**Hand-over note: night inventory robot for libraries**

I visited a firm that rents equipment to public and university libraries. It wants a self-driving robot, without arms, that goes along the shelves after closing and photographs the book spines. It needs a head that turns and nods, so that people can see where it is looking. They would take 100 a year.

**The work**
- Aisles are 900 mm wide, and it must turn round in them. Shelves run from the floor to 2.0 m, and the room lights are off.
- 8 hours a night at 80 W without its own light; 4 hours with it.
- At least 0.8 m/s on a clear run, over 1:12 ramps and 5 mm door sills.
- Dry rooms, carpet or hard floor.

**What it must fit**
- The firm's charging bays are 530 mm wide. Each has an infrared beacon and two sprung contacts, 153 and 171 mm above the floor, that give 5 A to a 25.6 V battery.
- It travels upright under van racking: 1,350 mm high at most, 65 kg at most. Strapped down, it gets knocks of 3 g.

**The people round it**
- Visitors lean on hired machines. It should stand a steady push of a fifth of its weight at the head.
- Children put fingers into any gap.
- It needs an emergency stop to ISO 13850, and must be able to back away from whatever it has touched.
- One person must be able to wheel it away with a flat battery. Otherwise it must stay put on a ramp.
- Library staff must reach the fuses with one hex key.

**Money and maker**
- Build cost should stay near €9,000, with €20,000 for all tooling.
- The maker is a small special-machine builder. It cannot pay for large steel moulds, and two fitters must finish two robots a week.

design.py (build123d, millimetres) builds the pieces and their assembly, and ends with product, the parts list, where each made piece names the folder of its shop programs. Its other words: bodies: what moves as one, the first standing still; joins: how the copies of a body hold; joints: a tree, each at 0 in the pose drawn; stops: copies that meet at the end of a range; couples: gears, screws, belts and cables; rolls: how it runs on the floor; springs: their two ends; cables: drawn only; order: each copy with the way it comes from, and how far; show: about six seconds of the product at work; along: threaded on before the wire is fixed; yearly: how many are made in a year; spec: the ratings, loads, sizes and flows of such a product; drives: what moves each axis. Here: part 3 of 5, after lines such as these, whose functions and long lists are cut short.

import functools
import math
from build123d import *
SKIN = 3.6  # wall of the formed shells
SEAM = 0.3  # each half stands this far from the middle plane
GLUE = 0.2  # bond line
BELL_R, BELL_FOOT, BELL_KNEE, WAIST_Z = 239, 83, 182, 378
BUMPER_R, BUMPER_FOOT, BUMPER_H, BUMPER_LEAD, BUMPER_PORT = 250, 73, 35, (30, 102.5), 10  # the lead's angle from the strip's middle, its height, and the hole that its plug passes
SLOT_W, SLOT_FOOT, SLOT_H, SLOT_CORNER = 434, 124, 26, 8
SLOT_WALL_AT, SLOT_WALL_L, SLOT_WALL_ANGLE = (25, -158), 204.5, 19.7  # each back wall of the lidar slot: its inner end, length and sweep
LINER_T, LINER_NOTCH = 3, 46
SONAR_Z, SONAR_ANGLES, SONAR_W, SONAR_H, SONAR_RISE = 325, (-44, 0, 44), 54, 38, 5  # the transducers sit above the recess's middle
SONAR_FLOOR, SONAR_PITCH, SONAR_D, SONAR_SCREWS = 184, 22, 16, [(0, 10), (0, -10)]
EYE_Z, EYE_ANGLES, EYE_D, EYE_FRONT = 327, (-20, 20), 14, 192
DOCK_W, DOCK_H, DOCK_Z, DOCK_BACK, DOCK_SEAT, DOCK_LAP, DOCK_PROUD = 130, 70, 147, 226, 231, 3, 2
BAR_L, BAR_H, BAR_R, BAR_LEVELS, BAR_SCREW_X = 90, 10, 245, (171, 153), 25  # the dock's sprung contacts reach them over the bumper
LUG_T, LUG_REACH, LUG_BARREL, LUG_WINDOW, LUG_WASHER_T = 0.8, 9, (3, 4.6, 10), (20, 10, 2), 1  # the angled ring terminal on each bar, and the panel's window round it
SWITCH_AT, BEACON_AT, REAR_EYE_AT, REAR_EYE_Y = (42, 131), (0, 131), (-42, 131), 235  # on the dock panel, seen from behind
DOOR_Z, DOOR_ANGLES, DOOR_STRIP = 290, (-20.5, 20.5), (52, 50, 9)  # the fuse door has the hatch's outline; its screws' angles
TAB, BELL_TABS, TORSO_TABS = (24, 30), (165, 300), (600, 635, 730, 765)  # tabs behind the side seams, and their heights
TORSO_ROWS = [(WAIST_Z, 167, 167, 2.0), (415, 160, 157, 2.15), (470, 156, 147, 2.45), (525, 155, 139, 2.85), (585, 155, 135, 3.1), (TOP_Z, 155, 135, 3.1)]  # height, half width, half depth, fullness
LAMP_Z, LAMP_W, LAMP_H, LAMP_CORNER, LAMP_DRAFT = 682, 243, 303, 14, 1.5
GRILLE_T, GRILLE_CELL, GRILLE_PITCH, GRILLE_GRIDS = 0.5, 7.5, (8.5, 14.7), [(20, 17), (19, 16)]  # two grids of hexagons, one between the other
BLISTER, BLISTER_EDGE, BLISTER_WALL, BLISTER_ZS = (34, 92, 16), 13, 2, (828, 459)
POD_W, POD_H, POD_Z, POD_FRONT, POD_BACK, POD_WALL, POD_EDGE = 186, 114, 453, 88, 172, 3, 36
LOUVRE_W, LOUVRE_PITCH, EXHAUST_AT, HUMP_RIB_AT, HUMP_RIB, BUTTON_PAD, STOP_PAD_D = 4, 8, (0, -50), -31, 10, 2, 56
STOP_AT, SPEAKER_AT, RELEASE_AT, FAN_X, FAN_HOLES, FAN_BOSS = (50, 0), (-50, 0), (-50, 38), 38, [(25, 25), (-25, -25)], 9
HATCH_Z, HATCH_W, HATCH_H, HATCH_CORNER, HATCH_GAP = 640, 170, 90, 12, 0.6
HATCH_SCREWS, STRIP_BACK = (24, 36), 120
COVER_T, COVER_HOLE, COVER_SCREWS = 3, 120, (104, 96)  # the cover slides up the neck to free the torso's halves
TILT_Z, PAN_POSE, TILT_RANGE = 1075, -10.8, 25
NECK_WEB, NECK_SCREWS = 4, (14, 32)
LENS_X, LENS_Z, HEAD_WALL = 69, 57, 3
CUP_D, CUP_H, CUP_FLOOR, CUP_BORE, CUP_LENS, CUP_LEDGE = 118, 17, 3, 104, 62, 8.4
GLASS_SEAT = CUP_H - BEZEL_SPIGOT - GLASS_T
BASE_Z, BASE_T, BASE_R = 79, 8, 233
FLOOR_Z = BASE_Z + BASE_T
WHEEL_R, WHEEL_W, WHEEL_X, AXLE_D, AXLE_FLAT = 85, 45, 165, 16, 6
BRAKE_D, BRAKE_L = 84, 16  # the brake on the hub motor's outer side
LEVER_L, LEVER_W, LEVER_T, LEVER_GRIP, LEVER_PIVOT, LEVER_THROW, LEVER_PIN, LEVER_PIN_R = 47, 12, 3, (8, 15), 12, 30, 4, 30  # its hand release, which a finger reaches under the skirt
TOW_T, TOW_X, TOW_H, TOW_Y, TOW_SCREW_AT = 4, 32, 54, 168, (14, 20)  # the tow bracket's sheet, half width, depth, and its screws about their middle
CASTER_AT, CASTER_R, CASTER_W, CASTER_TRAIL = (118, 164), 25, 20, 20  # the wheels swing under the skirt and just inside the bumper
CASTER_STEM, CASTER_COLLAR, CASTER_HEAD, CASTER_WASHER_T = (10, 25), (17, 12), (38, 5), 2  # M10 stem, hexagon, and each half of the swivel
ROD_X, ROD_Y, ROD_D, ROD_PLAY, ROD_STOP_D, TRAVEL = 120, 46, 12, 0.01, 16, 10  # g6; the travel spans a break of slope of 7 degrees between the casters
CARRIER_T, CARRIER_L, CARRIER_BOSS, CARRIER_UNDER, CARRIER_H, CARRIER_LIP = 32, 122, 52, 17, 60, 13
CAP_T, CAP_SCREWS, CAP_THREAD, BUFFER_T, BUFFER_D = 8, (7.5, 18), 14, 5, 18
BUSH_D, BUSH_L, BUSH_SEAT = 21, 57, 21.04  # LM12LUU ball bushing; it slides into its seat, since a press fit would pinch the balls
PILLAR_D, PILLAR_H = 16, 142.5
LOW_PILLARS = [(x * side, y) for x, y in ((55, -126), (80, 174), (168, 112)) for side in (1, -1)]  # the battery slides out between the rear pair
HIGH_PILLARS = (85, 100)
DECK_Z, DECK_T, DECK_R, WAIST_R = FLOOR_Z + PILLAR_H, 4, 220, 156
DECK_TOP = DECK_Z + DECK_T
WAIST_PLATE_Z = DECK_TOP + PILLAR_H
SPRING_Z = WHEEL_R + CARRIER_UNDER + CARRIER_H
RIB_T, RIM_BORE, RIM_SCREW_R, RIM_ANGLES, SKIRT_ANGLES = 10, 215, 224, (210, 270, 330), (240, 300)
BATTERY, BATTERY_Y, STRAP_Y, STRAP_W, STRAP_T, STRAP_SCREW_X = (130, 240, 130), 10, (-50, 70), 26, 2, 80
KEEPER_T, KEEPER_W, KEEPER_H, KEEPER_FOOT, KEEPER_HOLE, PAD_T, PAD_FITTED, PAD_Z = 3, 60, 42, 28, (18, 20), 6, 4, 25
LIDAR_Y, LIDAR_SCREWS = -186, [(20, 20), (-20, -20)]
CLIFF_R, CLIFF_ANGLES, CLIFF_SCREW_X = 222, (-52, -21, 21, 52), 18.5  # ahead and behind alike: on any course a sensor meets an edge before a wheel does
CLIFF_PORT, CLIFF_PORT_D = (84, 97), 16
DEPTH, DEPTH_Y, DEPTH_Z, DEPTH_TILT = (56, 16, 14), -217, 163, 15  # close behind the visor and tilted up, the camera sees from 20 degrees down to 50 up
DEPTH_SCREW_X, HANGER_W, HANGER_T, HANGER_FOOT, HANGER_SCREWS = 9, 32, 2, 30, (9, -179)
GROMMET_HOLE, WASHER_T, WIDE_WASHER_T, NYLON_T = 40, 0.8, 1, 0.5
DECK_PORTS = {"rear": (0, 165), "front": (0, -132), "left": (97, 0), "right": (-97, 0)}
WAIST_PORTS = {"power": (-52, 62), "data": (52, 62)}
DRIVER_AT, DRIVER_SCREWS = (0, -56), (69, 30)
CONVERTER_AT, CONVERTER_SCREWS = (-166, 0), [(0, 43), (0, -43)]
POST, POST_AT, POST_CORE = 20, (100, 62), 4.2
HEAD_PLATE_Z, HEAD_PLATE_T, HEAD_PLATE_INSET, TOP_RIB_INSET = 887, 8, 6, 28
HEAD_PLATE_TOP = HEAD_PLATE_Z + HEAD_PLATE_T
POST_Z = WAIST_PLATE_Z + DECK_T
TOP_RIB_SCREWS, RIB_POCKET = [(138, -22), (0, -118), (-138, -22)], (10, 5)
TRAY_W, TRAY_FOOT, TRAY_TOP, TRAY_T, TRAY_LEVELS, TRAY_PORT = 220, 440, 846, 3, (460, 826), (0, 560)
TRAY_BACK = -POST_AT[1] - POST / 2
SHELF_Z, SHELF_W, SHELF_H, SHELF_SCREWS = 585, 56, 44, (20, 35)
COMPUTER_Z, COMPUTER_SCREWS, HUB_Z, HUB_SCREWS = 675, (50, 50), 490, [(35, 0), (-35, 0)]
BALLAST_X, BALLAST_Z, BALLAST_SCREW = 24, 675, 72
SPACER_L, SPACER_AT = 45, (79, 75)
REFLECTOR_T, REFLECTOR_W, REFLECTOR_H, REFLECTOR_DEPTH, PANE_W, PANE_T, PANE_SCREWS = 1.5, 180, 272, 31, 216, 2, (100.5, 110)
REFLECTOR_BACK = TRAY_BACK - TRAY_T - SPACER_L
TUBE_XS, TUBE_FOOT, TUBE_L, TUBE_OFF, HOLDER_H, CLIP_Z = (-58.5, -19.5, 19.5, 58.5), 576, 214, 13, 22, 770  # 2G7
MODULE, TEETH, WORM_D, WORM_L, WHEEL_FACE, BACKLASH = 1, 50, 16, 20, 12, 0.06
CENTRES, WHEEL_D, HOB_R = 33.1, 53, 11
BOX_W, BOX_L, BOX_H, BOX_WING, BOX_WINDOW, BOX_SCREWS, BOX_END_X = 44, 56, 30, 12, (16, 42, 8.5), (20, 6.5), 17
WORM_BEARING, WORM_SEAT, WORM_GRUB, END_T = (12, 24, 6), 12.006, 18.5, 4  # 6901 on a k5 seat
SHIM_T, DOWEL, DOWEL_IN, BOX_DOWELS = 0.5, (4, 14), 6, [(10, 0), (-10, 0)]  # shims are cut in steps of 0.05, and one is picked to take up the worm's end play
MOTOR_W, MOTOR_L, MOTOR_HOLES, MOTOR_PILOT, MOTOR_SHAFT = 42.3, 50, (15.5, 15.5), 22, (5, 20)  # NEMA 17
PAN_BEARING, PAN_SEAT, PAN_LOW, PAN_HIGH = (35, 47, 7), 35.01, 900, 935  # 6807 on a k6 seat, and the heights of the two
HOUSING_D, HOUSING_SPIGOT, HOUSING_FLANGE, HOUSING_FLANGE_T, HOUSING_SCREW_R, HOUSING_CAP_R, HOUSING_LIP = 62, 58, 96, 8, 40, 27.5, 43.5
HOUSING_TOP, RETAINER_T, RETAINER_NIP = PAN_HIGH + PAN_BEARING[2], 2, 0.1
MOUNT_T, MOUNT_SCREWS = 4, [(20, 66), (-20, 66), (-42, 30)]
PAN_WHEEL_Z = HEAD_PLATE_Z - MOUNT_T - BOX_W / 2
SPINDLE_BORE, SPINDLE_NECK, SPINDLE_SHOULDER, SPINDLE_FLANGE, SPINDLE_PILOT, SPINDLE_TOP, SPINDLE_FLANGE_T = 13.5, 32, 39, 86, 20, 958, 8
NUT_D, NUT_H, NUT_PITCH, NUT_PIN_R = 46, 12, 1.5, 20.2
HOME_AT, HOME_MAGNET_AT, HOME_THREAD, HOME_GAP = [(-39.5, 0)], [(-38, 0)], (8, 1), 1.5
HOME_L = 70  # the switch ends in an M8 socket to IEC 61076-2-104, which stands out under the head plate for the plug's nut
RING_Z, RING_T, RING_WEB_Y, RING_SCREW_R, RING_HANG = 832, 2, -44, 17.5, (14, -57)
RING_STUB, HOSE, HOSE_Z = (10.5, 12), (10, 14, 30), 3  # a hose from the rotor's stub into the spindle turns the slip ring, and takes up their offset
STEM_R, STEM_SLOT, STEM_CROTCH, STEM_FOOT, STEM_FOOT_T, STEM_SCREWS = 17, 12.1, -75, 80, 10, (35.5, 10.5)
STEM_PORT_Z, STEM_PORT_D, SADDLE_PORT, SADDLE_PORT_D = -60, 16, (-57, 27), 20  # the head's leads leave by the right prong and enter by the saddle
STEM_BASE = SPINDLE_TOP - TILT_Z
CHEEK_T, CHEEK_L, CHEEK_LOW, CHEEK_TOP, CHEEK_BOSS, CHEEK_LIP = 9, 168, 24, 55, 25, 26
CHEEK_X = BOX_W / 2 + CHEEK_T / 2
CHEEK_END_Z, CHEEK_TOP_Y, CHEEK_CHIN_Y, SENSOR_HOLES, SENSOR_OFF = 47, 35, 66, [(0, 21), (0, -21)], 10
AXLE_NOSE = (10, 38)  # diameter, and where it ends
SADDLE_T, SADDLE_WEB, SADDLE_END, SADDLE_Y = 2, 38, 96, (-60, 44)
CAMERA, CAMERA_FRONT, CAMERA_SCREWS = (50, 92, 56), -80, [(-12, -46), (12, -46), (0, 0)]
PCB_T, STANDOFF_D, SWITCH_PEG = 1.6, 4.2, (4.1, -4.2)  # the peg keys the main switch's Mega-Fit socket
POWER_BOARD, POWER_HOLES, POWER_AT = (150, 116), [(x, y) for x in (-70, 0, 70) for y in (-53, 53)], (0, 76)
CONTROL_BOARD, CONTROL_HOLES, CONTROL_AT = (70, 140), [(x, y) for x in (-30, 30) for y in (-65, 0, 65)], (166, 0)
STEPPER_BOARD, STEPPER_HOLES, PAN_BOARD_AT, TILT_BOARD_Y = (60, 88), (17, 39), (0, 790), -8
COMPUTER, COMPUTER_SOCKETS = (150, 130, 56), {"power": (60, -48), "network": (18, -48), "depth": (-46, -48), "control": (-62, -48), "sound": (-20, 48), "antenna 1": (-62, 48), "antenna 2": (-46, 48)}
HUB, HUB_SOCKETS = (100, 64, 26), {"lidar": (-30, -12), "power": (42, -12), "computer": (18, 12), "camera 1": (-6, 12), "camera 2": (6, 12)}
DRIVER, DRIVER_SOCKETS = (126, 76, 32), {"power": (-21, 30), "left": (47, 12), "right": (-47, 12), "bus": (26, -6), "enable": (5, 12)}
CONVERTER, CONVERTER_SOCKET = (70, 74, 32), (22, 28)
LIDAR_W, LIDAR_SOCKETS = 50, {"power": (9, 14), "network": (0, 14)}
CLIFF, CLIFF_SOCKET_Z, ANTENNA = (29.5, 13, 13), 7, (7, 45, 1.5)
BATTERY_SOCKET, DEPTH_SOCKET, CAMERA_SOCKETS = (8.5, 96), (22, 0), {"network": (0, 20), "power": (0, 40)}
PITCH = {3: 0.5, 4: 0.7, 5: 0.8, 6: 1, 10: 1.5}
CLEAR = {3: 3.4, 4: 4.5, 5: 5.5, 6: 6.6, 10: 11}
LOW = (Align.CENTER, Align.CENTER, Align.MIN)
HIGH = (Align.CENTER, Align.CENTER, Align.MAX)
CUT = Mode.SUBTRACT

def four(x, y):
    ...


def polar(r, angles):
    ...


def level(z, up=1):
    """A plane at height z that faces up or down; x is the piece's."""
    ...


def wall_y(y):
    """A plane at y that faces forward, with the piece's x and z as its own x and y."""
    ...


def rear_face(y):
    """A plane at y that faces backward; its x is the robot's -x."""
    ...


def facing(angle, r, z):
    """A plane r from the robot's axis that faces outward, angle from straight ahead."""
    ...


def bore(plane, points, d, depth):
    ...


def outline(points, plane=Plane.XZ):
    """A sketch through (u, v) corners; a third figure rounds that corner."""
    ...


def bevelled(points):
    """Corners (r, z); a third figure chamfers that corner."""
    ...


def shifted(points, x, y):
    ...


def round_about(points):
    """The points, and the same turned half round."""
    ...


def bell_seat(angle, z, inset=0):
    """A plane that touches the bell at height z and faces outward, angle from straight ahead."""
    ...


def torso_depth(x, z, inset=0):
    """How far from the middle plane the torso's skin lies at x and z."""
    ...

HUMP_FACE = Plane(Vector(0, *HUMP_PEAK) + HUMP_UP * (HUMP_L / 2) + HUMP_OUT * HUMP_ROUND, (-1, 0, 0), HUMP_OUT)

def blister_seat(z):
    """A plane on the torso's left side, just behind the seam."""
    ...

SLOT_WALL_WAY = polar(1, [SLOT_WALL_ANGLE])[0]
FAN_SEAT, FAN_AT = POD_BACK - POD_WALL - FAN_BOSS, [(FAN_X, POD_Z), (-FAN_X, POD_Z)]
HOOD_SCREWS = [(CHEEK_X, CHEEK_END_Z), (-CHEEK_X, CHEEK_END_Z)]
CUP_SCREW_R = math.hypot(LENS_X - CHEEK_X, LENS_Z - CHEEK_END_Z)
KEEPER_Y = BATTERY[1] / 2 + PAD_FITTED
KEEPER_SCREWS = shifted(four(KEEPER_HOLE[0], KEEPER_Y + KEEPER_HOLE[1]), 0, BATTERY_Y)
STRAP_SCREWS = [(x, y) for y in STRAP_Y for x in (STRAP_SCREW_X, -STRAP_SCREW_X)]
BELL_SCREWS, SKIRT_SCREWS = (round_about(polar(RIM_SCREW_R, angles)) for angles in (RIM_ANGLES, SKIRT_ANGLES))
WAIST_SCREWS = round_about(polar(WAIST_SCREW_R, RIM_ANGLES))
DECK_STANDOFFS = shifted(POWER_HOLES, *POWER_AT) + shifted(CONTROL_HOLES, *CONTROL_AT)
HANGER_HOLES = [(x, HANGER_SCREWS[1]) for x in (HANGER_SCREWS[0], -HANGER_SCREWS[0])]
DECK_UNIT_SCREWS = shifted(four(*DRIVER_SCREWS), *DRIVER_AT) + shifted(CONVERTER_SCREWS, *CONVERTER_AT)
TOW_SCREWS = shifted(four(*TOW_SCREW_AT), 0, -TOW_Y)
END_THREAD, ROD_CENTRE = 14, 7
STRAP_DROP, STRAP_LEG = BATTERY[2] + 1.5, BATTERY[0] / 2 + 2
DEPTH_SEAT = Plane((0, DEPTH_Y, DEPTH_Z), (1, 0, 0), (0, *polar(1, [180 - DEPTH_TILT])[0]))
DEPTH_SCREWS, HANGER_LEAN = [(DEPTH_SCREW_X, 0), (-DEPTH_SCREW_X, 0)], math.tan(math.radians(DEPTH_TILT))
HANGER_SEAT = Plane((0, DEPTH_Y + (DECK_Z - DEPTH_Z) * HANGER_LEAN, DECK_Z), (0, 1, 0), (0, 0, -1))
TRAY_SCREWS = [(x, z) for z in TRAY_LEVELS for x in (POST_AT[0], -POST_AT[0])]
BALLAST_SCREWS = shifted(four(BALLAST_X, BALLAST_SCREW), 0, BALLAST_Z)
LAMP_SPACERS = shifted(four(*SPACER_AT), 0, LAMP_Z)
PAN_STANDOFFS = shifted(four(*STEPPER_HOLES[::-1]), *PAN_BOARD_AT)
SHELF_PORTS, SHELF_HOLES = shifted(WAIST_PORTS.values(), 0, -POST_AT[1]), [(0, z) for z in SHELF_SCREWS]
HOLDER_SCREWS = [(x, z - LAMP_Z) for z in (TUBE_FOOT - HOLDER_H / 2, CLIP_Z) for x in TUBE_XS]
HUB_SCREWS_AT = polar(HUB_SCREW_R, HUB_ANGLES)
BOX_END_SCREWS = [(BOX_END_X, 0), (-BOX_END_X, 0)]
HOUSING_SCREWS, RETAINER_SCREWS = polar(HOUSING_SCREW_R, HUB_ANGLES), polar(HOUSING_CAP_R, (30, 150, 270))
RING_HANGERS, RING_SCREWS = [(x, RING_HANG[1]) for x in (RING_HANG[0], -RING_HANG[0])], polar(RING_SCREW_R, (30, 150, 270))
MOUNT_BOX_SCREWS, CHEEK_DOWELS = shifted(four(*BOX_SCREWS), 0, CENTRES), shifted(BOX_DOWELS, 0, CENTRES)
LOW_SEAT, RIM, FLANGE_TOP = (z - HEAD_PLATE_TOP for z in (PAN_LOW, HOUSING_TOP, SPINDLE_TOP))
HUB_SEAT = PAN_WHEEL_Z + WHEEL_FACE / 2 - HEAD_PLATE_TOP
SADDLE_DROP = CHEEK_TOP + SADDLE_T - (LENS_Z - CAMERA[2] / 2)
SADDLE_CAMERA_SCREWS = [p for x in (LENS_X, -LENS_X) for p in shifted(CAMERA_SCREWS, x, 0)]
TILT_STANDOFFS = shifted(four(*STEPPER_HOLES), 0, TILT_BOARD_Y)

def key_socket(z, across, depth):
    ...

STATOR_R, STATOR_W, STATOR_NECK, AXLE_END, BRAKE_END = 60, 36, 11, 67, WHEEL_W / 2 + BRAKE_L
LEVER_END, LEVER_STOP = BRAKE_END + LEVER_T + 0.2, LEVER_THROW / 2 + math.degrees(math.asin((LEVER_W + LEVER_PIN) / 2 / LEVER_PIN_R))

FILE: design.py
def make_hub_stator():
    """Axle and stator of the hub motor; the axle points to -z, its flat to -y."""
    with BuildPart() as stator:
        revolve(outline([(0, LEVER_END + 1), (LEVER_PIVOT / 2 + 3, LEVER_END + 1), (LEVER_PIVOT / 2 + 3, LEVER_END), (LEVER_PIVOT / 2, LEVER_END), (LEVER_PIVOT / 2, BRAKE_END),
                         (STATOR_NECK, BRAKE_END), (STATOR_NECK, STATOR_W / 2), (STATOR_R, STATOR_W / 2), (STATOR_R, -STATOR_W / 2), (STATOR_NECK, -STATOR_W / 2),
                         (STATOR_NECK, ROD_X + CARRIER_T / 2 - WHEEL_X), (AXLE_D / 2, ROD_X + CARRIER_T / 2 - WHEEL_X), (AXLE_D / 2, 1 - AXLE_END), (AXLE_D / 2 - 1, -AXLE_END), (0, -AXLE_END)]), Axis.Z)
        with Locations((0, -AXLE_FLAT, ROD_X + CARRIER_T / 2 - WHEEL_X)):
            Box(20, 10, 50, align=(Align.CENTER, Align.MAX, Align.MAX), mode=CUT)
    return stator.part


def make_hub_brake():
    """Fast on the axle; its springs press a lining on the rotor's side until its coil is fed or its lever thrown. Two pins stop the lever."""
    with BuildPart() as brake:
        revolve(outline([(STATOR_NECK, WHEEL_W / 2 + 0.1), (BRAKE_D / 2, WHEEL_W / 2 + 0.1), (BRAKE_D / 2, BRAKE_END, 2), (STATOR_NECK, BRAKE_END)]), Axis.Z)
        with Locations(level(BRAKE_END)), Locations(*polar(LEVER_PIN_R, (270 - LEVER_STOP, 270 + LEVER_STOP))):
            Cylinder(LEVER_PIN / 2, LEVER_T, align=LOW)
    return brake.part


def make_brake_lever():
    """Ball ramps inside the brake lift its lining as the lever turns, and latch at both ends; the arm points to -y."""
    with BuildPart() as lever:
        with BuildSketch(level(BRAKE_END + 0.1)):
            Circle(LEVER_PIVOT + 4)
            with Locations((0, -LEVER_L / 2)):
                SlotCenterToCenter(LEVER_L, LEVER_W, rotation=90)
            Circle(LEVER_PIVOT / 2 + 0.05, mode=CUT)
        extrude(amount=LEVER_T)
        with Locations((0, -LEVER_L, BRAKE_END + LEVER_T)):
            Cylinder(LEVER_GRIP[0] / 2, LEVER_GRIP[1], align=HIGH)
    return lever.part


def make_hub_rotor():
    w, room, neck, disc = WHEEL_W / 2, STATOR_W / 2 + 0.1, STATOR_NECK + 0.05, BRAKE_D / 2 + 1
    with BuildPart() as rotor:
        revolve(outline([(neck, w), (disc, w), (disc + 2, w - 2), (60, w - 2), (62, w), (68, w), (68, -w), (neck, -w), (neck, -room), (STATOR_R + 0.5, -room), (STATOR_R + 0.5, room), (neck, room)]), Axis.Z)
        bore(level(w), polar(64.5, range(0, 360, 60)), 4, 1.5)
    return rotor.part


def make_tyre():
    w = WHEEL_W / 2
    with BuildPart() as tyre:
        revolve(outline([(68, -w), (WHEEL_R, -w, 8), (WHEEL_R, w, 8), (68, w)]), Axis.Z)
        for z in (-7, 7):
            revolve(outline([(WHEEL_R - 2, z - 1), (WHEEL_R + 1, z - 1), (WHEEL_R + 1, z + 1), (WHEEL_R - 2, z + 1)]), Axis.Z, mode=CUT)
    return tyre.part


CASTER_RACE = -CASTER_COLLAR[1] - CASTER_HEAD[1]


def make_caster_stem():
    """Its hexagon bears on z = 0."""
    (d, length), (across, high), (head, t) = CASTER_STEM, CASTER_COLLAR, CASTER_HEAD
    pin = CASTER_RACE - t
    with BuildPart() as stem:
        revolve(outline(bevelled([(0, length), (d / 2, length, 1), (d / 2, -high), (head / 2, -high, 2), (head / 2, CASTER_RACE), (5, CASTER_RACE), (5, pin), (8, pin), (8, pin - 2), (0, pin - 2)])), Axis.Z)
        extrude(key_socket(0, across, high), amount=high)
    return stem.part


def make_caster_fork():
    (head, t), axle, side = CASTER_HEAD, CASTER_R - BASE_Z, CASTER_W / 2 + 0.5
    leg = [(-12, CASTER_RACE - 2), (12, CASTER_RACE - 2), (CASTER_TRAIL + 7, axle + 10, 10), (CASTER_TRAIL + 7, axle - 7, 6), (CASTER_TRAIL - 9, axle - 7, 6), (-12, CASTER_RACE - 9)]
    with BuildPart() as fork:
        with Locations((0, 0, CASTER_RACE - 0.05)):
            Cylinder(head / 2, t - 0.1, align=HIGH)
        for x in (-side - 2.5, side):
            extrude(outline(leg, Plane.YZ.offset(x)), amount=2.5, dir=(1, 0, 0))
        with Locations((0, CASTER_TRAIL, axle)):
            Cylinder(3, 2 * side + 9, rotation=(0, 90, 0))
        bore(level(CASTER_RACE), [(0, 0)], 10.1, t)
    return fork.part


def make_caster_wheel():
    w = CASTER_W / 2
    half = [(3.05, w + 0.4), (8, w + 0.4), (9.5, w - 2.5), (17, w - 2.5), (18.5, w), (CASTER_R, w, 4)]
    with BuildPart() as wheel:
        revolve(outline([*half, *[(r, -z, *corner) for r, z, *corner in half[::-1]]]), Axis.Z)
    return wheel.part


def make_bumper():
    """The front half of the switch strip."""
    with BuildPart() as strip:
        revolve(outline([(BELL_R + GLUE, BUMPER_FOOT), (BUMPER_R, BUMPER_FOOT, 4), (BUMPER_R, BUMPER_FOOT + BUMPER_H, 4), (BELL_R + GLUE, BUMPER_FOOT + BUMPER_H)]), Axis.Z)
        split(bisect_by=wall_y(-SEAM))
    return strip.part


def housing(size, corner, threads=(), thread=3, depth=6):
    """A box that stands on z = 0, with threads in its underside."""
    with BuildPart() as box:
        with BuildSketch():
            RectangleRounded(*size[:2], corner)
        extrude(amount=size[2])
        if threads:
            with Locations(*threads):
                Cylinder(thread / 2, depth, align=LOW, mode=CUT)
    return box.part


def flanged(size, flange, holes, d, ribs=0):
    """A box on a mounting flange 2 mm thick, with cooling grooves on top."""
    with BuildPart() as unit:
        add(housing(size, 2))
        add(housing((*flange, 2), 2))
        bore(level(2), holes, d, 2)
        if ribs:
            with Locations((0, 0, size[2])), GridLocations(size[0] / (ribs + 1), 0, ribs, 1):
                Box(4, size[1], 10, mode=CUT)
    return unit.part


def with_sockets(body, plane, points, size):
    """The body with keyed sockets that stand 5 mm off a face."""
    with BuildPart() as unit:
        add(body)
        with Locations(plane), Locations(*points):
            Box(size + 2.4, size + 2.4, 10)
            Box(size, size, 5, align=LOW, mode=CUT)
            with Locations((0, size / 2)):
                Box(2, 3, 5, align=LOW, mode=CUT)
    return unit.part


def make_battery():
    return with_sockets(housing(BATTERY, 6), rear_face(BATTERY[1] / 2), [BATTERY_SOCKET], 10)


def make_wheel_driver():
    return with_sockets(flanged(DRIVER, (150, 76), four(*DRIVER_SCREWS), CLEAR[4], 11), level(DRIVER[2]), DRIVER_SOCKETS.values(), 10)


def make_converter():
    return with_sockets(flanged(CONVERTER, (40, 98), CONVERTER_SCREWS, CLEAR[4], 7), level(CONVERTER[2]), [CONVERTER_SOCKET], 10)


def make_ballast():
    return flanged((38, 130, 26), (38, 154), [(0, BALLAST_SCREW), (0, -BALLAST_SCREW)], CLEAR[3])


def make_computer():
    with BuildPart() as computer:
        add(housing(COMPUTER, 5, four(*COMPUTER_SCREWS), 4, 8))
        with Locations((0, 0, COMPUTER[2])), GridLocations(10, 0, 13, 1):
            Box(5, 76, 20, mode=CUT)
    return with_sockets(computer.part, level(COMPUTER[2]), COMPUTER_SOCKETS.values(), 9)


def make_network_switch():
    return with_sockets(housing(HUB, 3, HUB_SCREWS), level(HUB[2]), HUB_SOCKETS.values(), 9)


def make_lidar():
    with BuildPart() as lidar:
        add(housing((LIDAR_W, LIDAR_W, 33), 4, LIDAR_SCREWS))
        revolve(outline([(0, 33), (19.5, 33), (21.5, 66), (21.5, 70, 2), (0, 70)]), Axis.Z)
    return with_sockets(lidar.part, rear_face(LIDAR_W / 2), LIDAR_SOCKETS.values(), 7)


def make_depth_camera():
    """Its back is z = 0; the lens is in the middle, between two emitters."""
    with BuildPart() as camera:
        add(housing(DEPTH, 3, DEPTH_SCREWS))
        bore(level(DEPTH[2]), [(0, 0)], 10, 0.3)
        bore(level(DEPTH[2]), [(-16, 0), (16, 0)], 5, 0.3)
    return with_sockets(camera.part, level(0, -1), [DEPTH_SOCKET], 7)


def make_cliff_sensor():
    """Its back is z = 0."""
    with BuildPart() as sensor:
        add(housing(CLIFF, 1))
        with BuildSketch():
            SlotOverall(44.5, 7.5)
        extrude(amount=1.5)
        bore(level(1.5), [(CLIFF_SCREW_X, 0), (-CLIFF_SCREW_X, 0)], 3.2, 1.5)
        bore(level(CLIFF[2]), [(9, 0), (-9, 0)], 8, 1)
    return with_sockets(sensor.part, rear_face(CLIFF[1] / 2), [(0, CLIFF_SOCKET_Z)], 6)


def make_antenna():
    return housing(ANTENNA, 1)


def make_sonar():
    """The transducers' faces are z = 0."""
    cans = [(SONAR_PITCH / 2, 0), (-SONAR_PITCH / 2, 0)]
    with BuildPart() as sonar:
        with Locations((0, 0, -12)):
            Box(46, 28, PCB_T, align=HIGH)
        with Locations(*cans):
            Cylinder(SONAR_D / 2, 12, align=HIGH)
        bore(level(0), cans, SONAR_D - 3, 1)
        bore(level(-12), SONAR_SCREWS, 3.2, PCB_T)
    return sonar.part


def make_range_sensor():
    with BuildPart() as sensor:
        revolve(outline([(0, -1), (5, -1), (5, 0), (EYE_D / 2 - 0.1, 0), (EYE_D / 2 - 0.1, -26, 1), (0, -26)]), Axis.Z)
    return sensor.part


def make_panel_switch(d, head, high, body):
    """The panel's face is z = 0."""
    with BuildPart() as switch:
        revolve(outline([(0, -body), (d / 2 - 1, -body), (d / 2 - 1, -14), (d / 2, -14), (d / 2, 0), (d / 2 + 2.5, 0), (d / 2 + 2.5, 2), (d / 2 - 2, 2), (d / 2 - 2, high - 0.4 * high),
                         (head / 2, high - 0.4 * high), (head / 2, high, 0.3 * high), (0, high)]), Axis.Z)
    return switch.part


def make_switch_nut(d):
    with BuildPart() as nut:
        extrude(key_socket(0, d + 5, 4), amount=4)
        bore(level(0), [(0, 0)], d, 4)
    return nut.part


def make_speaker():
    with BuildPart() as speaker:
        revolve(outline([(0, 6), (8, 6), (22, 0), (25, 0), (25, 3), (14, 11), (14, 19), (0, 19)]), Axis.Z)
    return speaker.part


def make_fan():
    with BuildPart() as fan:
        add(housing((60, 60, 15), 4))
        bore(level(15), [(0, 0)], 57, 15)
        bore(level(15), four(*FAN_HOLES[0]), 3.6, 15)
        Cylinder(13, 14, align=LOW)
        with PolarLocations(0, 2, angular_range=180):
            Box(58, 3, 2, align=LOW)
        with Locations((0, 0, 8)), PolarLocations(19.5, 7):
            Box(15, 12, 1, rotation=(35, 0, 0))
    return fan.part


def make_tube():
    """Twin tube on a 2G7 base whose face is y = 0."""
    with BuildPart() as tube:
        Box(37, 17, 18, align=(Align.CENTER, Align.MIN, Align.CENTER))
        with Locations(*[(x, 0, 0) for x in (-10.5, -3.5, 3.5, 10.5)]):
            Cylinder(1.2, 6, rotation=(90, 0, 0), align=LOW)
        for x in (-7.5, 7.5):
            revolve(outline([(x, 16), (x + 6.3, 16), (x + 6.3, TUBE_L, 5.5), (x, TUBE_L)], Plane.XY), Axis((x, 0, 0), (0, 1, 0)))
        with Locations((0, TUBE_L - 12, 0)):
            Cylinder(3, 8, rotation=(0, 90, 0))
    return tube.part

def make_tube_holder():
    """2G7; its back is z = 0."""
    with BuildPart() as holder:
        add(housing((38, HOLDER_H, 24), 2, [(0, 0)]))
        with Locations(*[(x, HOLDER_H / 2, TUBE_OFF) for x in (-10.5, -3.5, 3.5, 10.5)]):
            Cylinder(1.2, 7, rotation=(90, 0, 0), align=LOW, mode=CUT)
    return holder.part


def make_tube_clip():
    with BuildPart() as clip:
        Box(31, 8, TUBE_OFF + 2, align=LOW)
        with BuildSketch(Plane.XZ), Locations((0, TUBE_OFF)):
            SlotCenterToCenter(15, 12.6)
        extrude(amount=5, both=True, mode=CUT)
        bore(level(0, -1), [(0, 0)], 3, 6)
    return clip.part


def make_edge_light():
    with BuildPart() as strip:
        Box(10, 250, 1, align=LOW)
        with GridLocations(0, 20, 1, 12):
            Box(5, 5, 2.5, align=LOW)
    return strip.part


def make_stepper():
    """NEMA 17 with an encoder cap; its face is z = 0, its body above."""
    with BuildPart() as motor:
        Box(MOTOR_W, MOTOR_W, MOTOR_L, align=LOW)
        chamfer(motor.edges().filter_by(Axis.Z), 3)
        for z in (8, 40):
            with BuildSketch(level(z)):
                Rectangle(50, 50)
                Rectangle(MOTOR_W - 1, MOTOR_W - 1, mode=CUT)
            extrude(amount=1, mode=CUT)
        Cylinder(MOTOR_PILOT / 2, 2, align=HIGH)
        bore(level(0, -1), four(*MOTOR_HOLES), 3, 5.5)
        bore(level(-2, -1), [(0, 0)], MOTOR_SHAFT[0] + 0.1, 42)
        with Locations((0, 0, 10)):
            Cylinder(11.2, 24.2, align=LOW, mode=CUT)
    return motor.part


def make_stepper_rotor():
    with BuildPart() as rotor:
        revolve(outline([(0, -MOTOR_SHAFT[1]), (2.49, -MOTOR_SHAFT[1]), (2.49, 10.1), (11, 10.1), (11, 34.1), (2.49, 34.1), (2.49, 39), (0, 39)]), Axis.Z)
        with Locations((2, 0, -5)):
            Box(2, 6, 16, align=(Align.MIN, Align.CENTER, Align.MAX), mode=CUT)
    return rotor.part


def make_home_sensor():
    """M8 Hall switch; its face is z = 0."""
    with BuildPart() as sensor:
        revolve(outline([(0, 0), (3.5, 0), (3.5, -2), (4, -2), (4, 0.5 - HOME_L), (3.5, -HOME_L), (0, -HOME_L)]), Axis.Z)
    return sensor.part


def make_ring_stator():
    with BuildPart() as stator:
        revolve(outline([(6.05, 0), (22, 0), (22, -2.5), (11, -2.5), (11, -34), (0, -34), (0, -28), (6.05, -28)]), Axis.Z)
        bore(level(0), RING_SCREWS, CLEAR[3], 2.5)
    return stator.part


def make_ring_rotor():
    d, end = RING_STUB
    with BuildPart() as rotor:
        revolve(outline(bevelled([(0, -27.9), (6, -27.9), (6, HOSE_Z), (d / 2, HOSE_Z), (d / 2, end, 0.5), (0, end)])), Axis.Z)
    return rotor.part


def camera_block(barrel, glass):
    """It stands on z = 0 and looks toward -y; the radii of its lens barrel and of its front glass."""
    w, length, h = CAMERA
    with BuildPart() as camera:
        with Locations((0, CAMERA_FRONT, 0)):
            Box(w, length, h, align=(Align.CENTER, Align.MIN, Align.MIN))
        chamfer(camera.edges().filter_by(Axis.Y), 3)
        with BuildSketch(Plane.XY.offset(h / 2)):
            with BuildLine():
                Polyline((0, CAMERA_FRONT - 9.5), (0, CAMERA_FRONT), (barrel, CAMERA_FRONT), (barrel, CAMERA_FRONT - 11), (glass + 3, CAMERA_FRONT - 11), (glass, CAMERA_FRONT - 6))
                TangentArc((0, CAMERA_FRONT - 9.5), (glass, CAMERA_FRONT - 6), tangent=(1, 0))
            make_face()
        revolve(axis=Axis((0, 0, h / 2), (0, 1, 0)))
        with Locations(*CAMERA_SCREWS):
            Cylinder(1.5, 6, align=LOW, mode=CUT)
    return with_sockets(camera.part, rear_face(CAMERA_FRONT + length), CAMERA_SOCKETS.values(), 7)


def make_camera():
    """The zoom, for single labels about eye level."""
    return camera_block(27.5, 21)


def make_wide_camera():
    """Its field of view stands upright, 100 degrees high: with the tilt it covers a bookcase from the floor to its top."""
    return camera_block(18, 12)


# Where each copy lies
def on(plane, points, frame=Location()):
    return [frame * plane.location * Pos(*p) for p in points]


def both(*places):
    """The places, and the same turned half round the robot's axis."""
    return [Rot(0, 0, turn) * place for turn in (0, 180) for place in places]


def along_y(y, z):
    return Plane((0, y, z), (0, 0, 1), (0, 1, 0))


HERE, HALF_TURN, MIDDLE = Location(), Rot(0, 0, 180), [(0, 0)]
PAN = Pos(0, 0, HEAD_PLATE_TOP)
SPINDLE_PLACE = PAN * Rot(0, 0, PAN_POSE)
HEAD = Pos(0, 0, TILT_Z) * Rot(0, 0, PAN_POSE)
PAN_DRIVE = along_y(0, PAN_WHEEL_Z).location
WORMS = [drive * Pos(0, 0, CENTRES) for drive in (PAN_DRIVE, HEAD)]
HUBS = both(Pos(WHEEL_X, 0, WHEEL_R) * Plane.YZ.location)
CASTERS = on(level(BASE_Z), four(*CASTER_AT))
LAMP = wall_y(REFLECTOR_BACK).location * Pos(0, LAMP_Z)
TRAY_FRONT = wall_y(TRAY_BACK - TRAY_T)
SONARS = [facing(angle, SONAR_FLOOR, SONAR_Z + SONAR_RISE).location for angle in SONAR_ANGLES]
CHEEKS = [HEAD * place for place in both(Plane.YZ.offset(BOX_W / 2).location)]
CUPS = [HEAD * Plane((side * LENS_X, -CHEEK_L / 2, LENS_Z), (side * (CHEEK_X - LENS_X), 0, CHEEK_END_Z - LENS_Z), (0, -1, 0)).location for side in (1, -1)]
DECK_BOARD_Z, SADDLE_BOARD_Z = DECK_Z + 12, CHEEK_TOP + 8
POWER, CONTROL = Pos(*POWER_AT, DECK_BOARD_Z), Pos(*CONTROL_AT, DECK_BOARD_Z)
STEPPERS = [along_y(TRAY_BACK - TRAY_T + 10, PAN_BOARD_AT[1]).location, HEAD * Pos(0, TILT_BOARD_Y, SADDLE_BOARD_Z)]
SENSOR_X = BOX_W / 2 + CHEEK_T + SENSOR_OFF
SENSOR = HEAD * Plane((SENSOR_X + PCB_T, 0, 0), (0, -1, 0), (-1, 0, 0)).location
FANS = on(wall_y(FAN_SEAT), FAN_AT)
KEEPERS = [Plane((0, BATTERY_Y + s * KEEPER_Y, FLOOR_Z), (0, s, 0), (0, 0, 1)).location for s in (-1, 1)]
CLIFFS = both(*(Rot(0, 0, angle) * Plane((0, -CLIFF_R, BASE_Z - RIB_T), (-1, 0, 0), (0, 0, -1)).location for angle in CLIFF_ANGLES))
SHELF_SIDES = [Plane((s * (POST_AT[0] - POST / 2), POST_AT[1], SHELF_Z), (0, -s, 0), (-s, 0, 0)).location for s in (1, -1)]
BLISTERS = [blister_seat(z).location for z in BLISTER_ZS]
COVER_TOP, RIB_SEAT = HEAD_PLATE_TOP + RIB_T + COVER_T, HEAD_PLATE_TOP + RIB_T - RIB_POCKET[1]
HATCH_AT = shifted(four(*HATCH_SCREWS), 0, HATCH_Z)
STRIP_TURN = Pos(0, 0, HATCH_Z) * Rot(0, 180, 0) * Pos(0, 0, -HATCH_Z)
DOOR_SEATS = [bell_seat(180 + angle, DOOR_Z).location for angle in DOOR_ANGLES]
TAB_SEATS = both(*(bell_seat(90, z, SKIN).location for z in BELL_TABS)) + both(*(facing(90, TORSO_ROWS[-1][1] - SKIN, z).location for z in TORSO_TABS))
BAR_SCREWS, LUGS = [(x, z) for z in BAR_LEVELS for x in (BAR_SCREW_X, -BAR_SCREW_X)], on(wall_y(DOCK_SEAT), [(0, z) for z in BAR_LEVELS])
BELL_TIES, COLUMNS = LOW_PILLARS + four(ROD_X, ROD_Y), four(*HIGH_PILLARS)


def per(frames, plane, points=MIDDLE):
    return [place for frame in frames for place in on(plane, points, frame)]


AT = {
    "Base plate": [Pos(0, 0, BASE_Z)],
    "Caster stem": CASTERS,
    "Caster fork": CASTERS,
    "Caster wheel": [c * Pos(0, CASTER_TRAIL, CASTER_R - BASE_Z) * Plane.YZ.location for c in CASTERS],
    "Caster washer": per(CASTERS, level(BASE_T)),
    "Caster nut": per(CASTERS, level(BASE_T + CASTER_WASHER_T)),
    "Pillar": on(level(FLOOR_Z), LOW_PILLARS) + on(level(DECK_TOP), COLUMNS),
    "Base screw": on(level(BASE_Z, -1), [(x, -y) for x, y in BELL_TIES]),
    "Deck screw": on(level(DECK_TOP), BELL_TIES),
    "Column screw": on(level(DECK_Z, -1), COLUMNS) + on(level(POST_Z), COLUMNS),
    "Guide rod": both(*on(level(FLOOR_Z), [(ROD_X, ROD_Y), (ROD_X, -ROD_Y)])),
    "Buffer": [p for z in (FLOOR_Z, SPRING_Z + TRAVEL) for p in both(*on(level(z), [(ROD_X, ROD_Y), (ROD_X, -ROD_Y)]))],
    "Spring": both(*on(level(SPRING_Z), [(ROD_X, ROD_Y), (ROD_X, -ROD_Y)])),
    "Bush": both(*on(level(SPRING_Z - BUSH_L), [(ROD_X, ROD_Y), (ROD_X, -ROD_Y)])),
    "Wheel carrier": both(Pos(ROD_X, 0, WHEEL_R)),
    "Axle cap": both(Pos(ROD_X, 0, WHEEL_R - AXLE_FLAT - CAP_T)),
    "Axle cap screw": both(*on(level(WHEEL_R - AXLE_FLAT - CAP_T, -1), shifted(four(*CAP_SCREWS), ROD_X, 0))),
    "Hub stator": HUBS,
    "Hub brake": HUBS,
    "Brake lever": [hub * Rot(0, 0, -LEVER_THROW / 2) for hub in HUBS],
    "Hub rotor": HUBS,
    "Tyre": HUBS,
    "Battery": [Pos(0, BATTERY_Y, FLOOR_Z)],
    "Battery keeper": KEEPERS,
    "Battery pad": per(KEEPERS, Plane((0, 0, PAD_Z), (0, -1, 0), (-1, 0, 0))),
    "Keeper screw": on(level(FLOOR_Z + KEEPER_T), KEEPER_SCREWS),
    "Battery strap": on(level(FLOOR_Z + STRAP_DROP), [(0, y) for y in STRAP_Y]),
    "Strap screw": on(level(FLOOR_Z + STRAP_T), STRAP_SCREWS),
    "Lidar": [Pos(0, LIDAR_Y, FLOOR_Z)],
    "Lidar screw": on(level(BASE_Z, -1), [(x, -y) for x, y in shifted(LIDAR_SCREWS, 0, LIDAR_Y)]),
    "Cliff sensor": CLIFFS,
    "Cliff screw": per(CLIFFS, level(1.5), [(CLIFF_SCREW_X, 0), (-CLIFF_SCREW_X, 0)]),
    "Cliff grommet": on(level(BASE_Z), four(*CLIFF_PORT)),
    "Tow bracket": on(level(BASE_Z, -1), MIDDLE),
    "Tow screw": on(level(BASE_Z - TOW_T, -1), [(x, -y) for x, y in TOW_SCREWS]),
    "Skirt": [HERE],
    "Rim rib": both(Pos(0, 0, FLOOR_Z)) + both(Pos(0, 0, BASE_Z - RIB_T)),
    "Rim washer": on(level(BASE_Z - RIB_T, -1), SKIRT_SCREWS + BELL_SCREWS),
    "Skirt screw": on(level(BASE_Z - RIB_T - WIDE_WASHER_T, -1), SKIRT_SCREWS),
    "Deck": [Pos(0, 0, DECK_Z)],
    "Plate grommet": on(level(DECK_Z), DECK_PORTS.values()) + on(level(WAIST_PLATE_Z), WAIST_PORTS.values()),
    "Deck standoff": on(level(DECK_Z), DECK_STANDOFFS),
    "Power board": [POWER],
    "Control board": [CONTROL],
    "Deck board screw": on(level(DECK_BOARD_Z + PCB_T), DECK_STANDOFFS),
    "Wheel driver": [Pos(*DRIVER_AT, DECK_TOP)],
    "Converter": [Pos(*CONVERTER_AT, DECK_TOP)],
    "Unit screw": on(level(DECK_TOP + 2), DECK_UNIT_SCREWS),
    "Camera hanger": [HANGER_SEAT.location],
    "Hanger screw": on(level(DECK_Z - HANGER_T, -1), [(x, -y) for x, y in HANGER_HOLES]),
    "Depth camera": [DEPTH_SEAT.location],
    "Depth camera screw": on(level(-HANGER_T, -1), DEPTH_SCREWS, DEPTH_SEAT.location),
    "Waist plate": [Pos(0, 0, WAIST_PLATE_Z)],
    "Post": on(level(POST_Z), four(*POST_AT)),
    "Post screw": on(level(WAIST_PLATE_Z, -1), four(*POST_AT)),
    "Slot nut": on(wall_y(TRAY_BACK), TRAY_SCREWS) + per(SHELF_SIDES, Plane.XY, SHELF_HOLES),
    "Loom shelf": [Pos(0, POST_AT[1], SHELF_Z)],
    "Shelf screw": per(SHELF_SIDES, level(TRAY_T), SHELF_HOLES),
    "Tray": [wall_y(TRAY_BACK).location],
    "Tray screw": on(TRAY_FRONT, TRAY_SCREWS),
    "Tray grommet": on(wall_y(TRAY_BACK), [TRAY_PORT]) + on(level(SHELF_Z), WAIST_PORTS.values()),
    "Tray standoff": on(rear_face(TRAY_BACK - TRAY_T), PAN_STANDOFFS),
    "Computer": on(rear_face(TRAY_BACK), [(0, COMPUTER_Z)]),
    "Computer screw": on(TRAY_FRONT, shifted(four(*COMPUTER_SCREWS), 0, COMPUTER_Z)),
    "Network switch": on(rear_face(TRAY_BACK), [(0, HUB_Z)]),
    "Network switch screw": on(TRAY_FRONT, shifted(HUB_SCREWS, 0, HUB_Z)),
    "Ballast": on(TRAY_FRONT, [(BALLAST_X, BALLAST_Z), (-BALLAST_X, BALLAST_Z)]),
    "Ballast screw": on(TRAY_FRONT.offset(2), BALLAST_SCREWS),
    "Lamp spacer": on(TRAY_FRONT, LAMP_SPACERS),
    "Reflector": [LAMP],
    "Reflector screw": on(level(REFLECTOR_T), four(*SPACER_AT), LAMP),
    "Tube holder": on(level(REFLECTOR_T), HOLDER_SCREWS[:4], LAMP),
    "Tube clip": on(level(REFLECTOR_T), HOLDER_SCREWS[4:], LAMP),
    "Holder screw": on(level(0, -1), [(x, -y) for x, y in HOLDER_SCREWS], LAMP),
    "Tube": on(level(REFLECTOR_T + TUBE_OFF), [(x, TUBE_FOOT - LAMP_Z) for x in TUBE_XS], LAMP),
    "Edge light": [LAMP * Pos(side * REFLECTOR_W / 2, 0, 15) * Rot(0, side * 90, 0) for side in (1, -1)],
    "Clinch nut": on(level(REFLECTOR_DEPTH - REFLECTOR_T, -1), four(*PANE_SCREWS), LAMP) + on(level(RING_Z + RING_T), RING_SCREWS),
    "Lamp grille": [LAMP * Pos(0, 0, REFLECTOR_DEPTH)],
    "Lamp pane": [LAMP * Pos(0, 0, REFLECTOR_DEPTH + GRILLE_T)],
    "Pane washer": on(level(REFLECTOR_DEPTH + GRILLE_T + PANE_T), four(*PANE_SCREWS), LAMP),
    "Pane screw": on(level(REFLECTOR_DEPTH + GRILLE_T + PANE_T + NYLON_T), four(*PANE_SCREWS), LAMP),
    "Head plate": [Pos(0, 0, HEAD_PLATE_Z)],
    "Head plate screw": on(level(HEAD_PLATE_TOP), four(*POST_AT)),
    "Pan housing": [PAN],
    "Housing screw": on(level(HOUSING_FLANGE_T), HOUSING_SCREWS, PAN),
    "Pan bearing outer": [Pos(0, 0, PAN_LOW), Pos(0, 0, PAN_HIGH)],
    "Pan bearing inner": [Pos(0, 0, PAN_LOW), Pos(0, 0, PAN_HIGH)],
    "Bearing sleeve": [Pos(0, 0, PAN_LOW + PAN_BEARING[2])],
    "Inner sleeve": [Pos(0, 0, PAN_LOW + PAN_BEARING[2])],
    "Retainer": [Pos(0, 0, HOUSING_TOP)],
    "Retainer screw": on(level(HOUSING_TOP + RETAINER_T), RETAINER_SCREWS),
    "Home sensor": on(level(SPINDLE_TOP - SPINDLE_FLANGE_T - HOME_GAP), HOME_AT),
    "Home sensor nut": on(level(HOUSING_FLANGE_T), HOME_AT, PAN),
    "Spindle": [SPINDLE_PLACE],
    "Spindle nut": [SPINDLE_PLACE * Pos(0, 0, LOW_SEAT - NUT_H)],
    "Home magnet": on(level(FLANGE_TOP - SPINDLE_FLANGE_T), HOME_MAGNET_AT, SPINDLE_PLACE),
    "Axle magnet": on(Plane.YZ.offset(AXLE_NOSE[1] - 3), MIDDLE, HEAD),
    "Worm wheel": [SPINDLE_PLACE * Pos(0, 0, HUB_SEAT - WHEEL_FACE) * Rot(0, 0, 90), HEAD * Plane.YZ.offset(-WHEEL_FACE / 2).location],
    "Pan wheel screw": on(level(HUB_SEAT - WHEEL_FACE, -1), HUB_SCREWS_AT, SPINDLE_PLACE),
    "Worm box": WORMS,
    "Worm": per(WORMS, along_y(0, 0)),
    "Worm bearing inner": [w * along_y(y, 0).location for w in WORMS for y in (BOX_L / 2 - WORM_BEARING[2], -BOX_L / 2 - SHIM_T)],
    "Worm bearing outer": [w * along_y(y, 0).location for w in WORMS for y in (BOX_L / 2 - WORM_BEARING[2], -BOX_L / 2 - SHIM_T)],
    "Worm shim": per(WORMS, wall_y(-BOX_L / 2)),
    "Worm cap": per(WORMS, wall_y(-BOX_L / 2 - SHIM_T)),
    "Worm cap screw": per(WORMS, wall_y(-BOX_L / 2 - SHIM_T - END_T), BOX_END_SCREWS),
    "Motor plate": per(WORMS, rear_face(BOX_L / 2)),
    "Motor plate screw": per(WORMS, rear_face(BOX_L / 2 + END_T), BOX_END_SCREWS),
    "Stepper": per(WORMS, along_y(BOX_L / 2 + END_T, 0)),
    "Stepper rotor": per(WORMS, along_y(BOX_L / 2 + END_T, 0)),
    "Stepper screw": per(WORMS, wall_y(BOX_L / 2), four(*MOTOR_HOLES)),
    "Set screw": per(WORMS, level(7), [(0, WORM_GRUB)]),
    "Worm mount": [Pos(0, 0, HEAD_PLATE_Z - MOUNT_T)],
    "Mount box screw": on(level(HEAD_PLATE_Z), MOUNT_BOX_SCREWS),
    "Mount screw": on(level(HEAD_PLATE_Z - MOUNT_T, -1), [(x, -y) for x, y in MOUNT_SCREWS]),
    "Ring bracket": [Pos(0, 0, RING_Z) * Rot(0, 0, 90)],
    "Ring bracket screw": on(level(HEAD_PLATE_Z - RING_T, -1), [(x, -y) for x, y in RING_HANGERS]),
    "Slip ring stator": [Pos(0, 0, RING_Z)],
    "Slip ring rotor": [Pos(0, 0, RING_Z)],
    "Ring coupling": [Pos(0, 0, RING_Z + HOSE_Z)],
    "Slip ring screw": on(level(RING_Z - 2.5, -1), [(x, -y) for x, y in RING_SCREWS]),
    "Stepper board": STEPPERS,
    "Stepper board screw": per(STEPPERS, level(PCB_T), four(*STEPPER_HOLES)),
    "Bell front": [HERE],
    "Bell rear": [HERE],
    "Shoulder rib": both(HERE),
    "Rim insert": on(level(FLOOR_Z, -1), [(x, -y) for x, y in BELL_SCREWS]) + on(level(WAIST_PLATE_Z), WAIST_SCREWS),
    "Bell screw": on(level(BASE_Z - RIB_T - WIDE_WASHER_T, -1), BELL_SCREWS),
    "Waist screw": on(level(POST_Z), WAIST_SCREWS),
    "Bumper": both(HERE),
    "Slot shelf": [Pos(0, 0, SLOT_FOOT - LINER_T), Pos(0, 0, SLOT_FOOT + SLOT_H)],
    "Slot wall": [Plane((s * SLOT_WALL_AT[0], SLOT_WALL_AT[1], SLOT_FOOT + SLOT_H / 2), (s * SLOT_WALL_WAY[0], SLOT_WALL_WAY[1], 0), (-s * SLOT_WALL_WAY[1], SLOT_WALL_WAY[0], 0)).location for s in (1, -1)],
    "Visor": [HERE],
    "Visor ledge": [HERE],
    "Sonar cup": [place * Pos(0, -SONAR_RISE) for place in SONARS],
    "Sonar": SONARS,
    "Sonar screw": per(SONARS, level(-12 - PCB_T, -1), SONAR_SCREWS),
    "Range sensor": [facing(angle, EYE_FRONT, EYE_Z).location for angle in EYE_ANGLES] + on(rear_face(REAR_EYE_Y), [REAR_EYE_AT]),
    "Dock panel": [HERE],
    "Beacon receiver": on(rear_face(REAR_EYE_Y), [BEACON_AT]),
    "Charging bar": [Pos(0, DOCK_SEAT, z - BAR_H / 2) for z in BAR_LEVELS],
    "Bar washer": on(wall_y(DOCK_BACK), BAR_SCREWS),
    "Bar screw": on(wall_y(DOCK_BACK - WIDE_WASHER_T), BAR_SCREWS),
    "Bar lug": LUGS,
    "Lug washer": per(LUGS, level(LUG_T)),
    "Lug screw": per(LUGS, level(LUG_T + LUG_WASHER_T)),
    "Main switch": on(rear_face(DOCK_SEAT), [SWITCH_AT]),
    "Main switch nut": on(rear_face(DOCK_BACK), [SWITCH_AT]),
    "Fuse door": [HERE],
    "Door strip": DOOR_SEATS,
    "Door insert": per(DOOR_SEATS, level(-SKIN - DOOR_STRIP[2], -1)),
    "Door screw": DOOR_SEATS,
    "Seam tab": per(TAB_SEATS, level(-2 * GLUE, -1)),
    "Torso front": [HERE],
    "Torso rear": [HALF_TURN],
    "Foot rib": both(HERE),
    "Top rib": both(Pos(0, 0, HEAD_PLATE_TOP)),
    "Top rib washer": on(level(RIB_SEAT), round_about(TOP_RIB_SCREWS)),
    "Top rib screw": on(level(RIB_SEAT + WASHER_T), round_about(TOP_RIB_SCREWS)),
    "Lamp frame": [HERE],
    "Left hump": [HERE],
    "Right hump": [HERE],
    "Fan pod": [HERE],
    "Upper blister": [HERE],
    "Lower blister": [HERE],
    "Antenna": per(BLISTERS, level(BLISTER[2] - BLISTER_WALL, -1)),
    "Stop button": on(HUMP_FACE.offset(BUTTON_PAD), [STOP_AT]),
    "Stop button nut": on(HUMP_FACE.offset(-POD_WALL), [STOP_AT]),
    "Release button": on(HUMP_FACE, [RELEASE_AT]),
    "Release button nut": on(HUMP_FACE.offset(-POD_WALL), [RELEASE_AT]),
    "Speaker": on(level(-POD_WALL, -1), [SPEAKER_AT], HUMP_FACE.location),
    "Fan": FANS,
    "Fan screw": per(FANS, level(15), FAN_HOLES),
    "Hatch": [HALF_TURN],
    "Hatch strip": [HALF_TURN, HALF_TURN * STRIP_TURN],
    "Hatch insert": on(wall_y(STRIP_BACK), HATCH_AT),
    "Hatch screw": on(rear_face(round(torso_depth(HATCH_SCREWS[0] - 3, HATCH_Z), 2)), HATCH_AT),
    "Top cover": [Pos(0, 0, HEAD_PLATE_TOP + RIB_T)],
    "Cover washer": on(level(COVER_TOP), four(*COVER_SCREWS)),
    "Cover screw": on(level(COVER_TOP + NYLON_T), four(*COVER_SCREWS)),
    "Neck": [Rot(0, 0, PAN_POSE)],
    "Neck cuff": [Rot(0, 0, PAN_POSE)],
    "Neck screw": on(level(FLANGE_TOP + NECK_WEB), four(*NECK_SCREWS), SPINDLE_PLACE),
    "Tilt stem": [HEAD],
    "Stem screw": on(level(STEM_BASE + STEM_FOOT_T), four(*STEM_SCREWS), HEAD),
    "Tilt wheel screw": on(Plane.YZ.offset(STEM_R), HUB_SCREWS_AT, HEAD),
    "Tilt axle": on(Plane.YZ, MIDDLE, HEAD),
    "Axle collar": per(CHEEKS[1:], level(STEM_R - BOX_W / 2)),
    "Tilt bearing inner": CHEEKS,
    "Tilt bearing outer": CHEEKS,
    "Cheek": CHEEKS,
    "Cheek screw": per(CHEEKS, level(CHEEK_T), MOUNT_BOX_SCREWS),
    "Cheek dowel": per(CHEEKS, level(-DOWEL_IN), CHEEK_DOWELS),
    "Sensor spacer": on(level(CHEEK_T), SENSOR_HOLES, CHEEKS[0]),
    "Sensor board": [SENSOR],
    "Sensor board screw": on(level(0, -1), SENSOR_HOLES, SENSOR),
    "Chin": [HEAD],
    "Chin insert": on(level(CHEEK_LOW), four(CHEEK_X, CHEEK_CHIN_Y), HEAD),
    "Chin screw": on(level(CHEEK_TOP), four(CHEEK_X, CHEEK_CHIN_Y), HEAD),
    "Camera saddle": [HEAD * Pos(0, 0, CHEEK_TOP)],
    "Saddle standoff": on(level(CHEEK_TOP), TILT_STANDOFFS, HEAD),
    "Saddle grommet": on(level(CHEEK_TOP - SADDLE_DROP), [SADDLE_PORT], HEAD),
    "Saddle screw": on(level(CHEEK_TOP + SADDLE_T), four(CHEEK_X, CHEEK_TOP_Y), HEAD),
    "Camera": on(level(LENS_Z - CAMERA[2] / 2), [(LENS_X, 0)], HEAD),
    "Wide camera": on(level(LENS_Z - CAMERA[2] / 2), [(-LENS_X, 0)], HEAD),
    "Camera screw": on(level(CHEEK_TOP - SADDLE_DROP, -1), [(x, -y) for x, y in SADDLE_CAMERA_SCREWS], HEAD),
    "Upper hood": [HEAD],
    "Lower hood": [HEAD],
    "Hood block": [HEAD],
    "Hood splice": [HEAD, HEAD * Pos(0, 0, 2 * LENS_Z) * Rot(0, 180, 0)],
    "Hood screw": on(rear_face(CHEEK_L / 2 + 5), HOOD_SCREWS, HEAD),
    "Mask": [HEAD],
    "Lens cup": CUPS,
    "Cup screw": per(CUPS, level(CUP_FLOOR), [(CUP_SCREW_R, 0)]),
    "Window seal": per(CUPS, level((CUP_LEDGE + GLASS_SEAT) / 2)),
    "Window": per(CUPS, level(GLASS_SEAT)),
    "Bezel": per(CUPS, level(CUP_H)),
}


def placed(name, piece):
    return [place * piece for place in AT[name]]


def each(name, *numbers):
    """The names of a piece's copies: all of them, or those with these numbers."""
    return [f"{name}-{k}" for k in numbers or range(1, len(AT[name]) + 1)]


def every(*names):
    return [copy for name in names for copy in each(name)]


def spot(frame, *point):
    return [round(v, 3) for v in (frame * Pos(*point)).position]


def way(frame, *direction):
    return [round(v, 5) for v in (frame * Pos(*direction)).position - frame.position]


# What each piece is
ALU, ALU_SHEET, STEEL, STAINLESS, BRONZE = "aluminium 6061-T6", "aluminium 5052-H32", "mild steel S235", "stainless steel 304", "phosphor bronze"
WHITE, BLACK, NATURAL, RUBBER, BOARD = "#f4f5f7 paint", "black plastic", "#e4e0d4 plastic", "black rubber", "green plastic"
ZINC, POWDER, ANODISED = "zinc steel", "dark grey paint", "aluminium"
CASTER = "swivel castor 50 mm with ball bearings and polyurethane tread, M10 x 25 stem, 50 kg"
HUB_MOTOR = "brushless hub motor 170 mm, 24 V 150 W, 5 Nm, 12 Nm peak, with Hall sensors, 1024-line encoder and spring-applied 4 Nm brake with latching hand release"
STEPPER = "stepper motor NEMA 17, 0.45 Nm 1.2 A, with magnetic encoder"
SLIP_RING = "capsule slip ring 22 mm, 18 ways of 2 A: two each for 24 V, 12 V and their grounds, two for CAN, eight for two Ethernet links"
PAN_BALLS = "ball bearing 6807-2RS 35 x 47 x 7"


def made(material, finish, **more):
    return {"material": material, "finish": finish, **more}


def bought(name, **more):
    return {"bought": name, **more}


def unit(name, finish, grams, **more):
    return bought(name, finish=finish, grams=grams, **more)


def thread(male, d, pitch, z0, z1, at=(0, 0)):
    return {"male": male, "d": d, "pitch": pitch, "from": [*at, z0], "to": [*at, z1]}


def female(d, points, z0, z1):
    return [thread(False, d, PITCH[d], z0, z1, at) for at in points]


def end_threads(d, length):
    return female(d, MIDDLE, 0, END_THREAD) + female(d, MIDDLE, length, length - END_THREAD)


def spacer_threads(length):
    return [thread(True, 3, PITCH[3], 0, -6), *female(3, MIDDLE, length, length - 7)]


PIECES = {
    "Base plate": made(STEEL, POWDER),
    "Caster stem": unit(CASTER, ZINC, 70, threads=[thread(True, CASTER_STEM[0], PITCH[CASTER_STEM[0]], CASTER_STEM[1], 0)]),
    "Caster fork": unit(CASTER, "blackened steel", 90),
    "Caster wheel": unit(CASTER, RUBBER, 55),
    "Caster washer": bought("ISO7089 M10"),
    "Caster nut": bought("ISO4032 M10"),
    "Pillar": made(ALU, ANODISED, threads=end_threads(6, PILLAR_H)),
    "Base screw": bought("ISO4762 M6x20"),
    "Deck screw": bought("ISO4762 M6x16"),

    "Column screw": bought("ISO4762 M6x16"),
    "Guide rod": made("steel C45", "steel", threads=end_threads(6, PILLAR_H)),
    "Buffer": made("rubber NBR", RUBBER),
    "Spring": made("spring steel", "steel"),
    "Bush": unit("linear ball bushing LM12LUU 12 x 21 x 57, sealed and greased", "steel", 80),
    "Wheel carrier": made(ALU, ANODISED),
    "Axle cap": made("steel C45", ZINC),
    "Axle cap screw": bought("ISO4762 M5x20"),
    "Hub stator": unit(HUB_MOTOR, "steel", 1750),
    "Hub brake": unit(HUB_MOTOR, "blackened steel", 600),
    "Brake lever": unit(HUB_MOTOR, "blackened steel", 30),
    "Hub rotor": unit(HUB_MOTOR, "black paint", 1120),
    "Tyre": unit(HUB_MOTOR, RUBBER, 400),
    "Battery": unit("LiFePO4 battery pack 25.6 V 32 Ah with protection board, thermistor and 30 A fuse", "#1f5fc0 plastic", 8300),
    "Battery keeper": made(STEEL, ZINC),
    "Battery pad": made("foam", RUBBER),
    "Keeper screw": bought("ISO7380 M5x8"),
    "Battery strap": made(STEEL, POWDER),
    "Strap screw": bought("ISO7380 M5x8"),
    "Lidar": unit("planar lidar 270 deg 25 m, 12 V 4 W, Ethernet", BLACK, 130, threads=female(3, LIDAR_SCREWS, 0, 6)),
    "Lidar screw": bought("ISO4762 M3x12"),
    "Cliff sensor": unit("infrared distance sensor 5 V, 40 to 300 mm", BLACK, 4),
    "Cliff screw": bought("ISO4762 M3x16"),
    "Cliff grommet": unit("push-in rubber grommet for a 16 mm hole, 8 mm plate", RUBBER, 2, material="rubber"),
    "Tow bracket": made(STEEL, POWDER),
    "Tow screw": bought("ISO4762 M6x10"),
    "Skirt": made("ABS", WHITE),
    "Rim rib": made("ABS", NATURAL),
    "Rim washer": unit("wide washer 4.3 x 12 x 1, ISO 7093", ZINC, 0.8),
    "Skirt screw": bought("ISO4762 M4x16"),
    "Deck": made(STEEL, ZINC),
    "Plate grommet": unit("rubber grommet for a 40 mm hole, 4 mm plate", RUBBER, 6, material="rubber"),
    "Deck standoff": bought("STANDOFF M3x12"),
    "Power board": made("FR4", BOARD),
    "Control board": made("FR4", BOARD),
    "Deck board screw": bought("ISO4762 M3x6"),
    "Wheel driver": unit("dual brushless servo driver 24 V, 2 x 15 A rated, 30 A peak, CAN with terminator, forward and reverse limit inputs, two 24 V enable inputs that cut its bridges", "black paint", 450),
    "Converter": unit("DC converter 24 V to 12 V 120 W", ANODISED, 300),
    "Unit screw": bought("ISO4762 M4x6"),
    "Camera hanger": made(ALU_SHEET, ANODISED),
    "Hanger screw": bought("ISO7380 M4x6"),
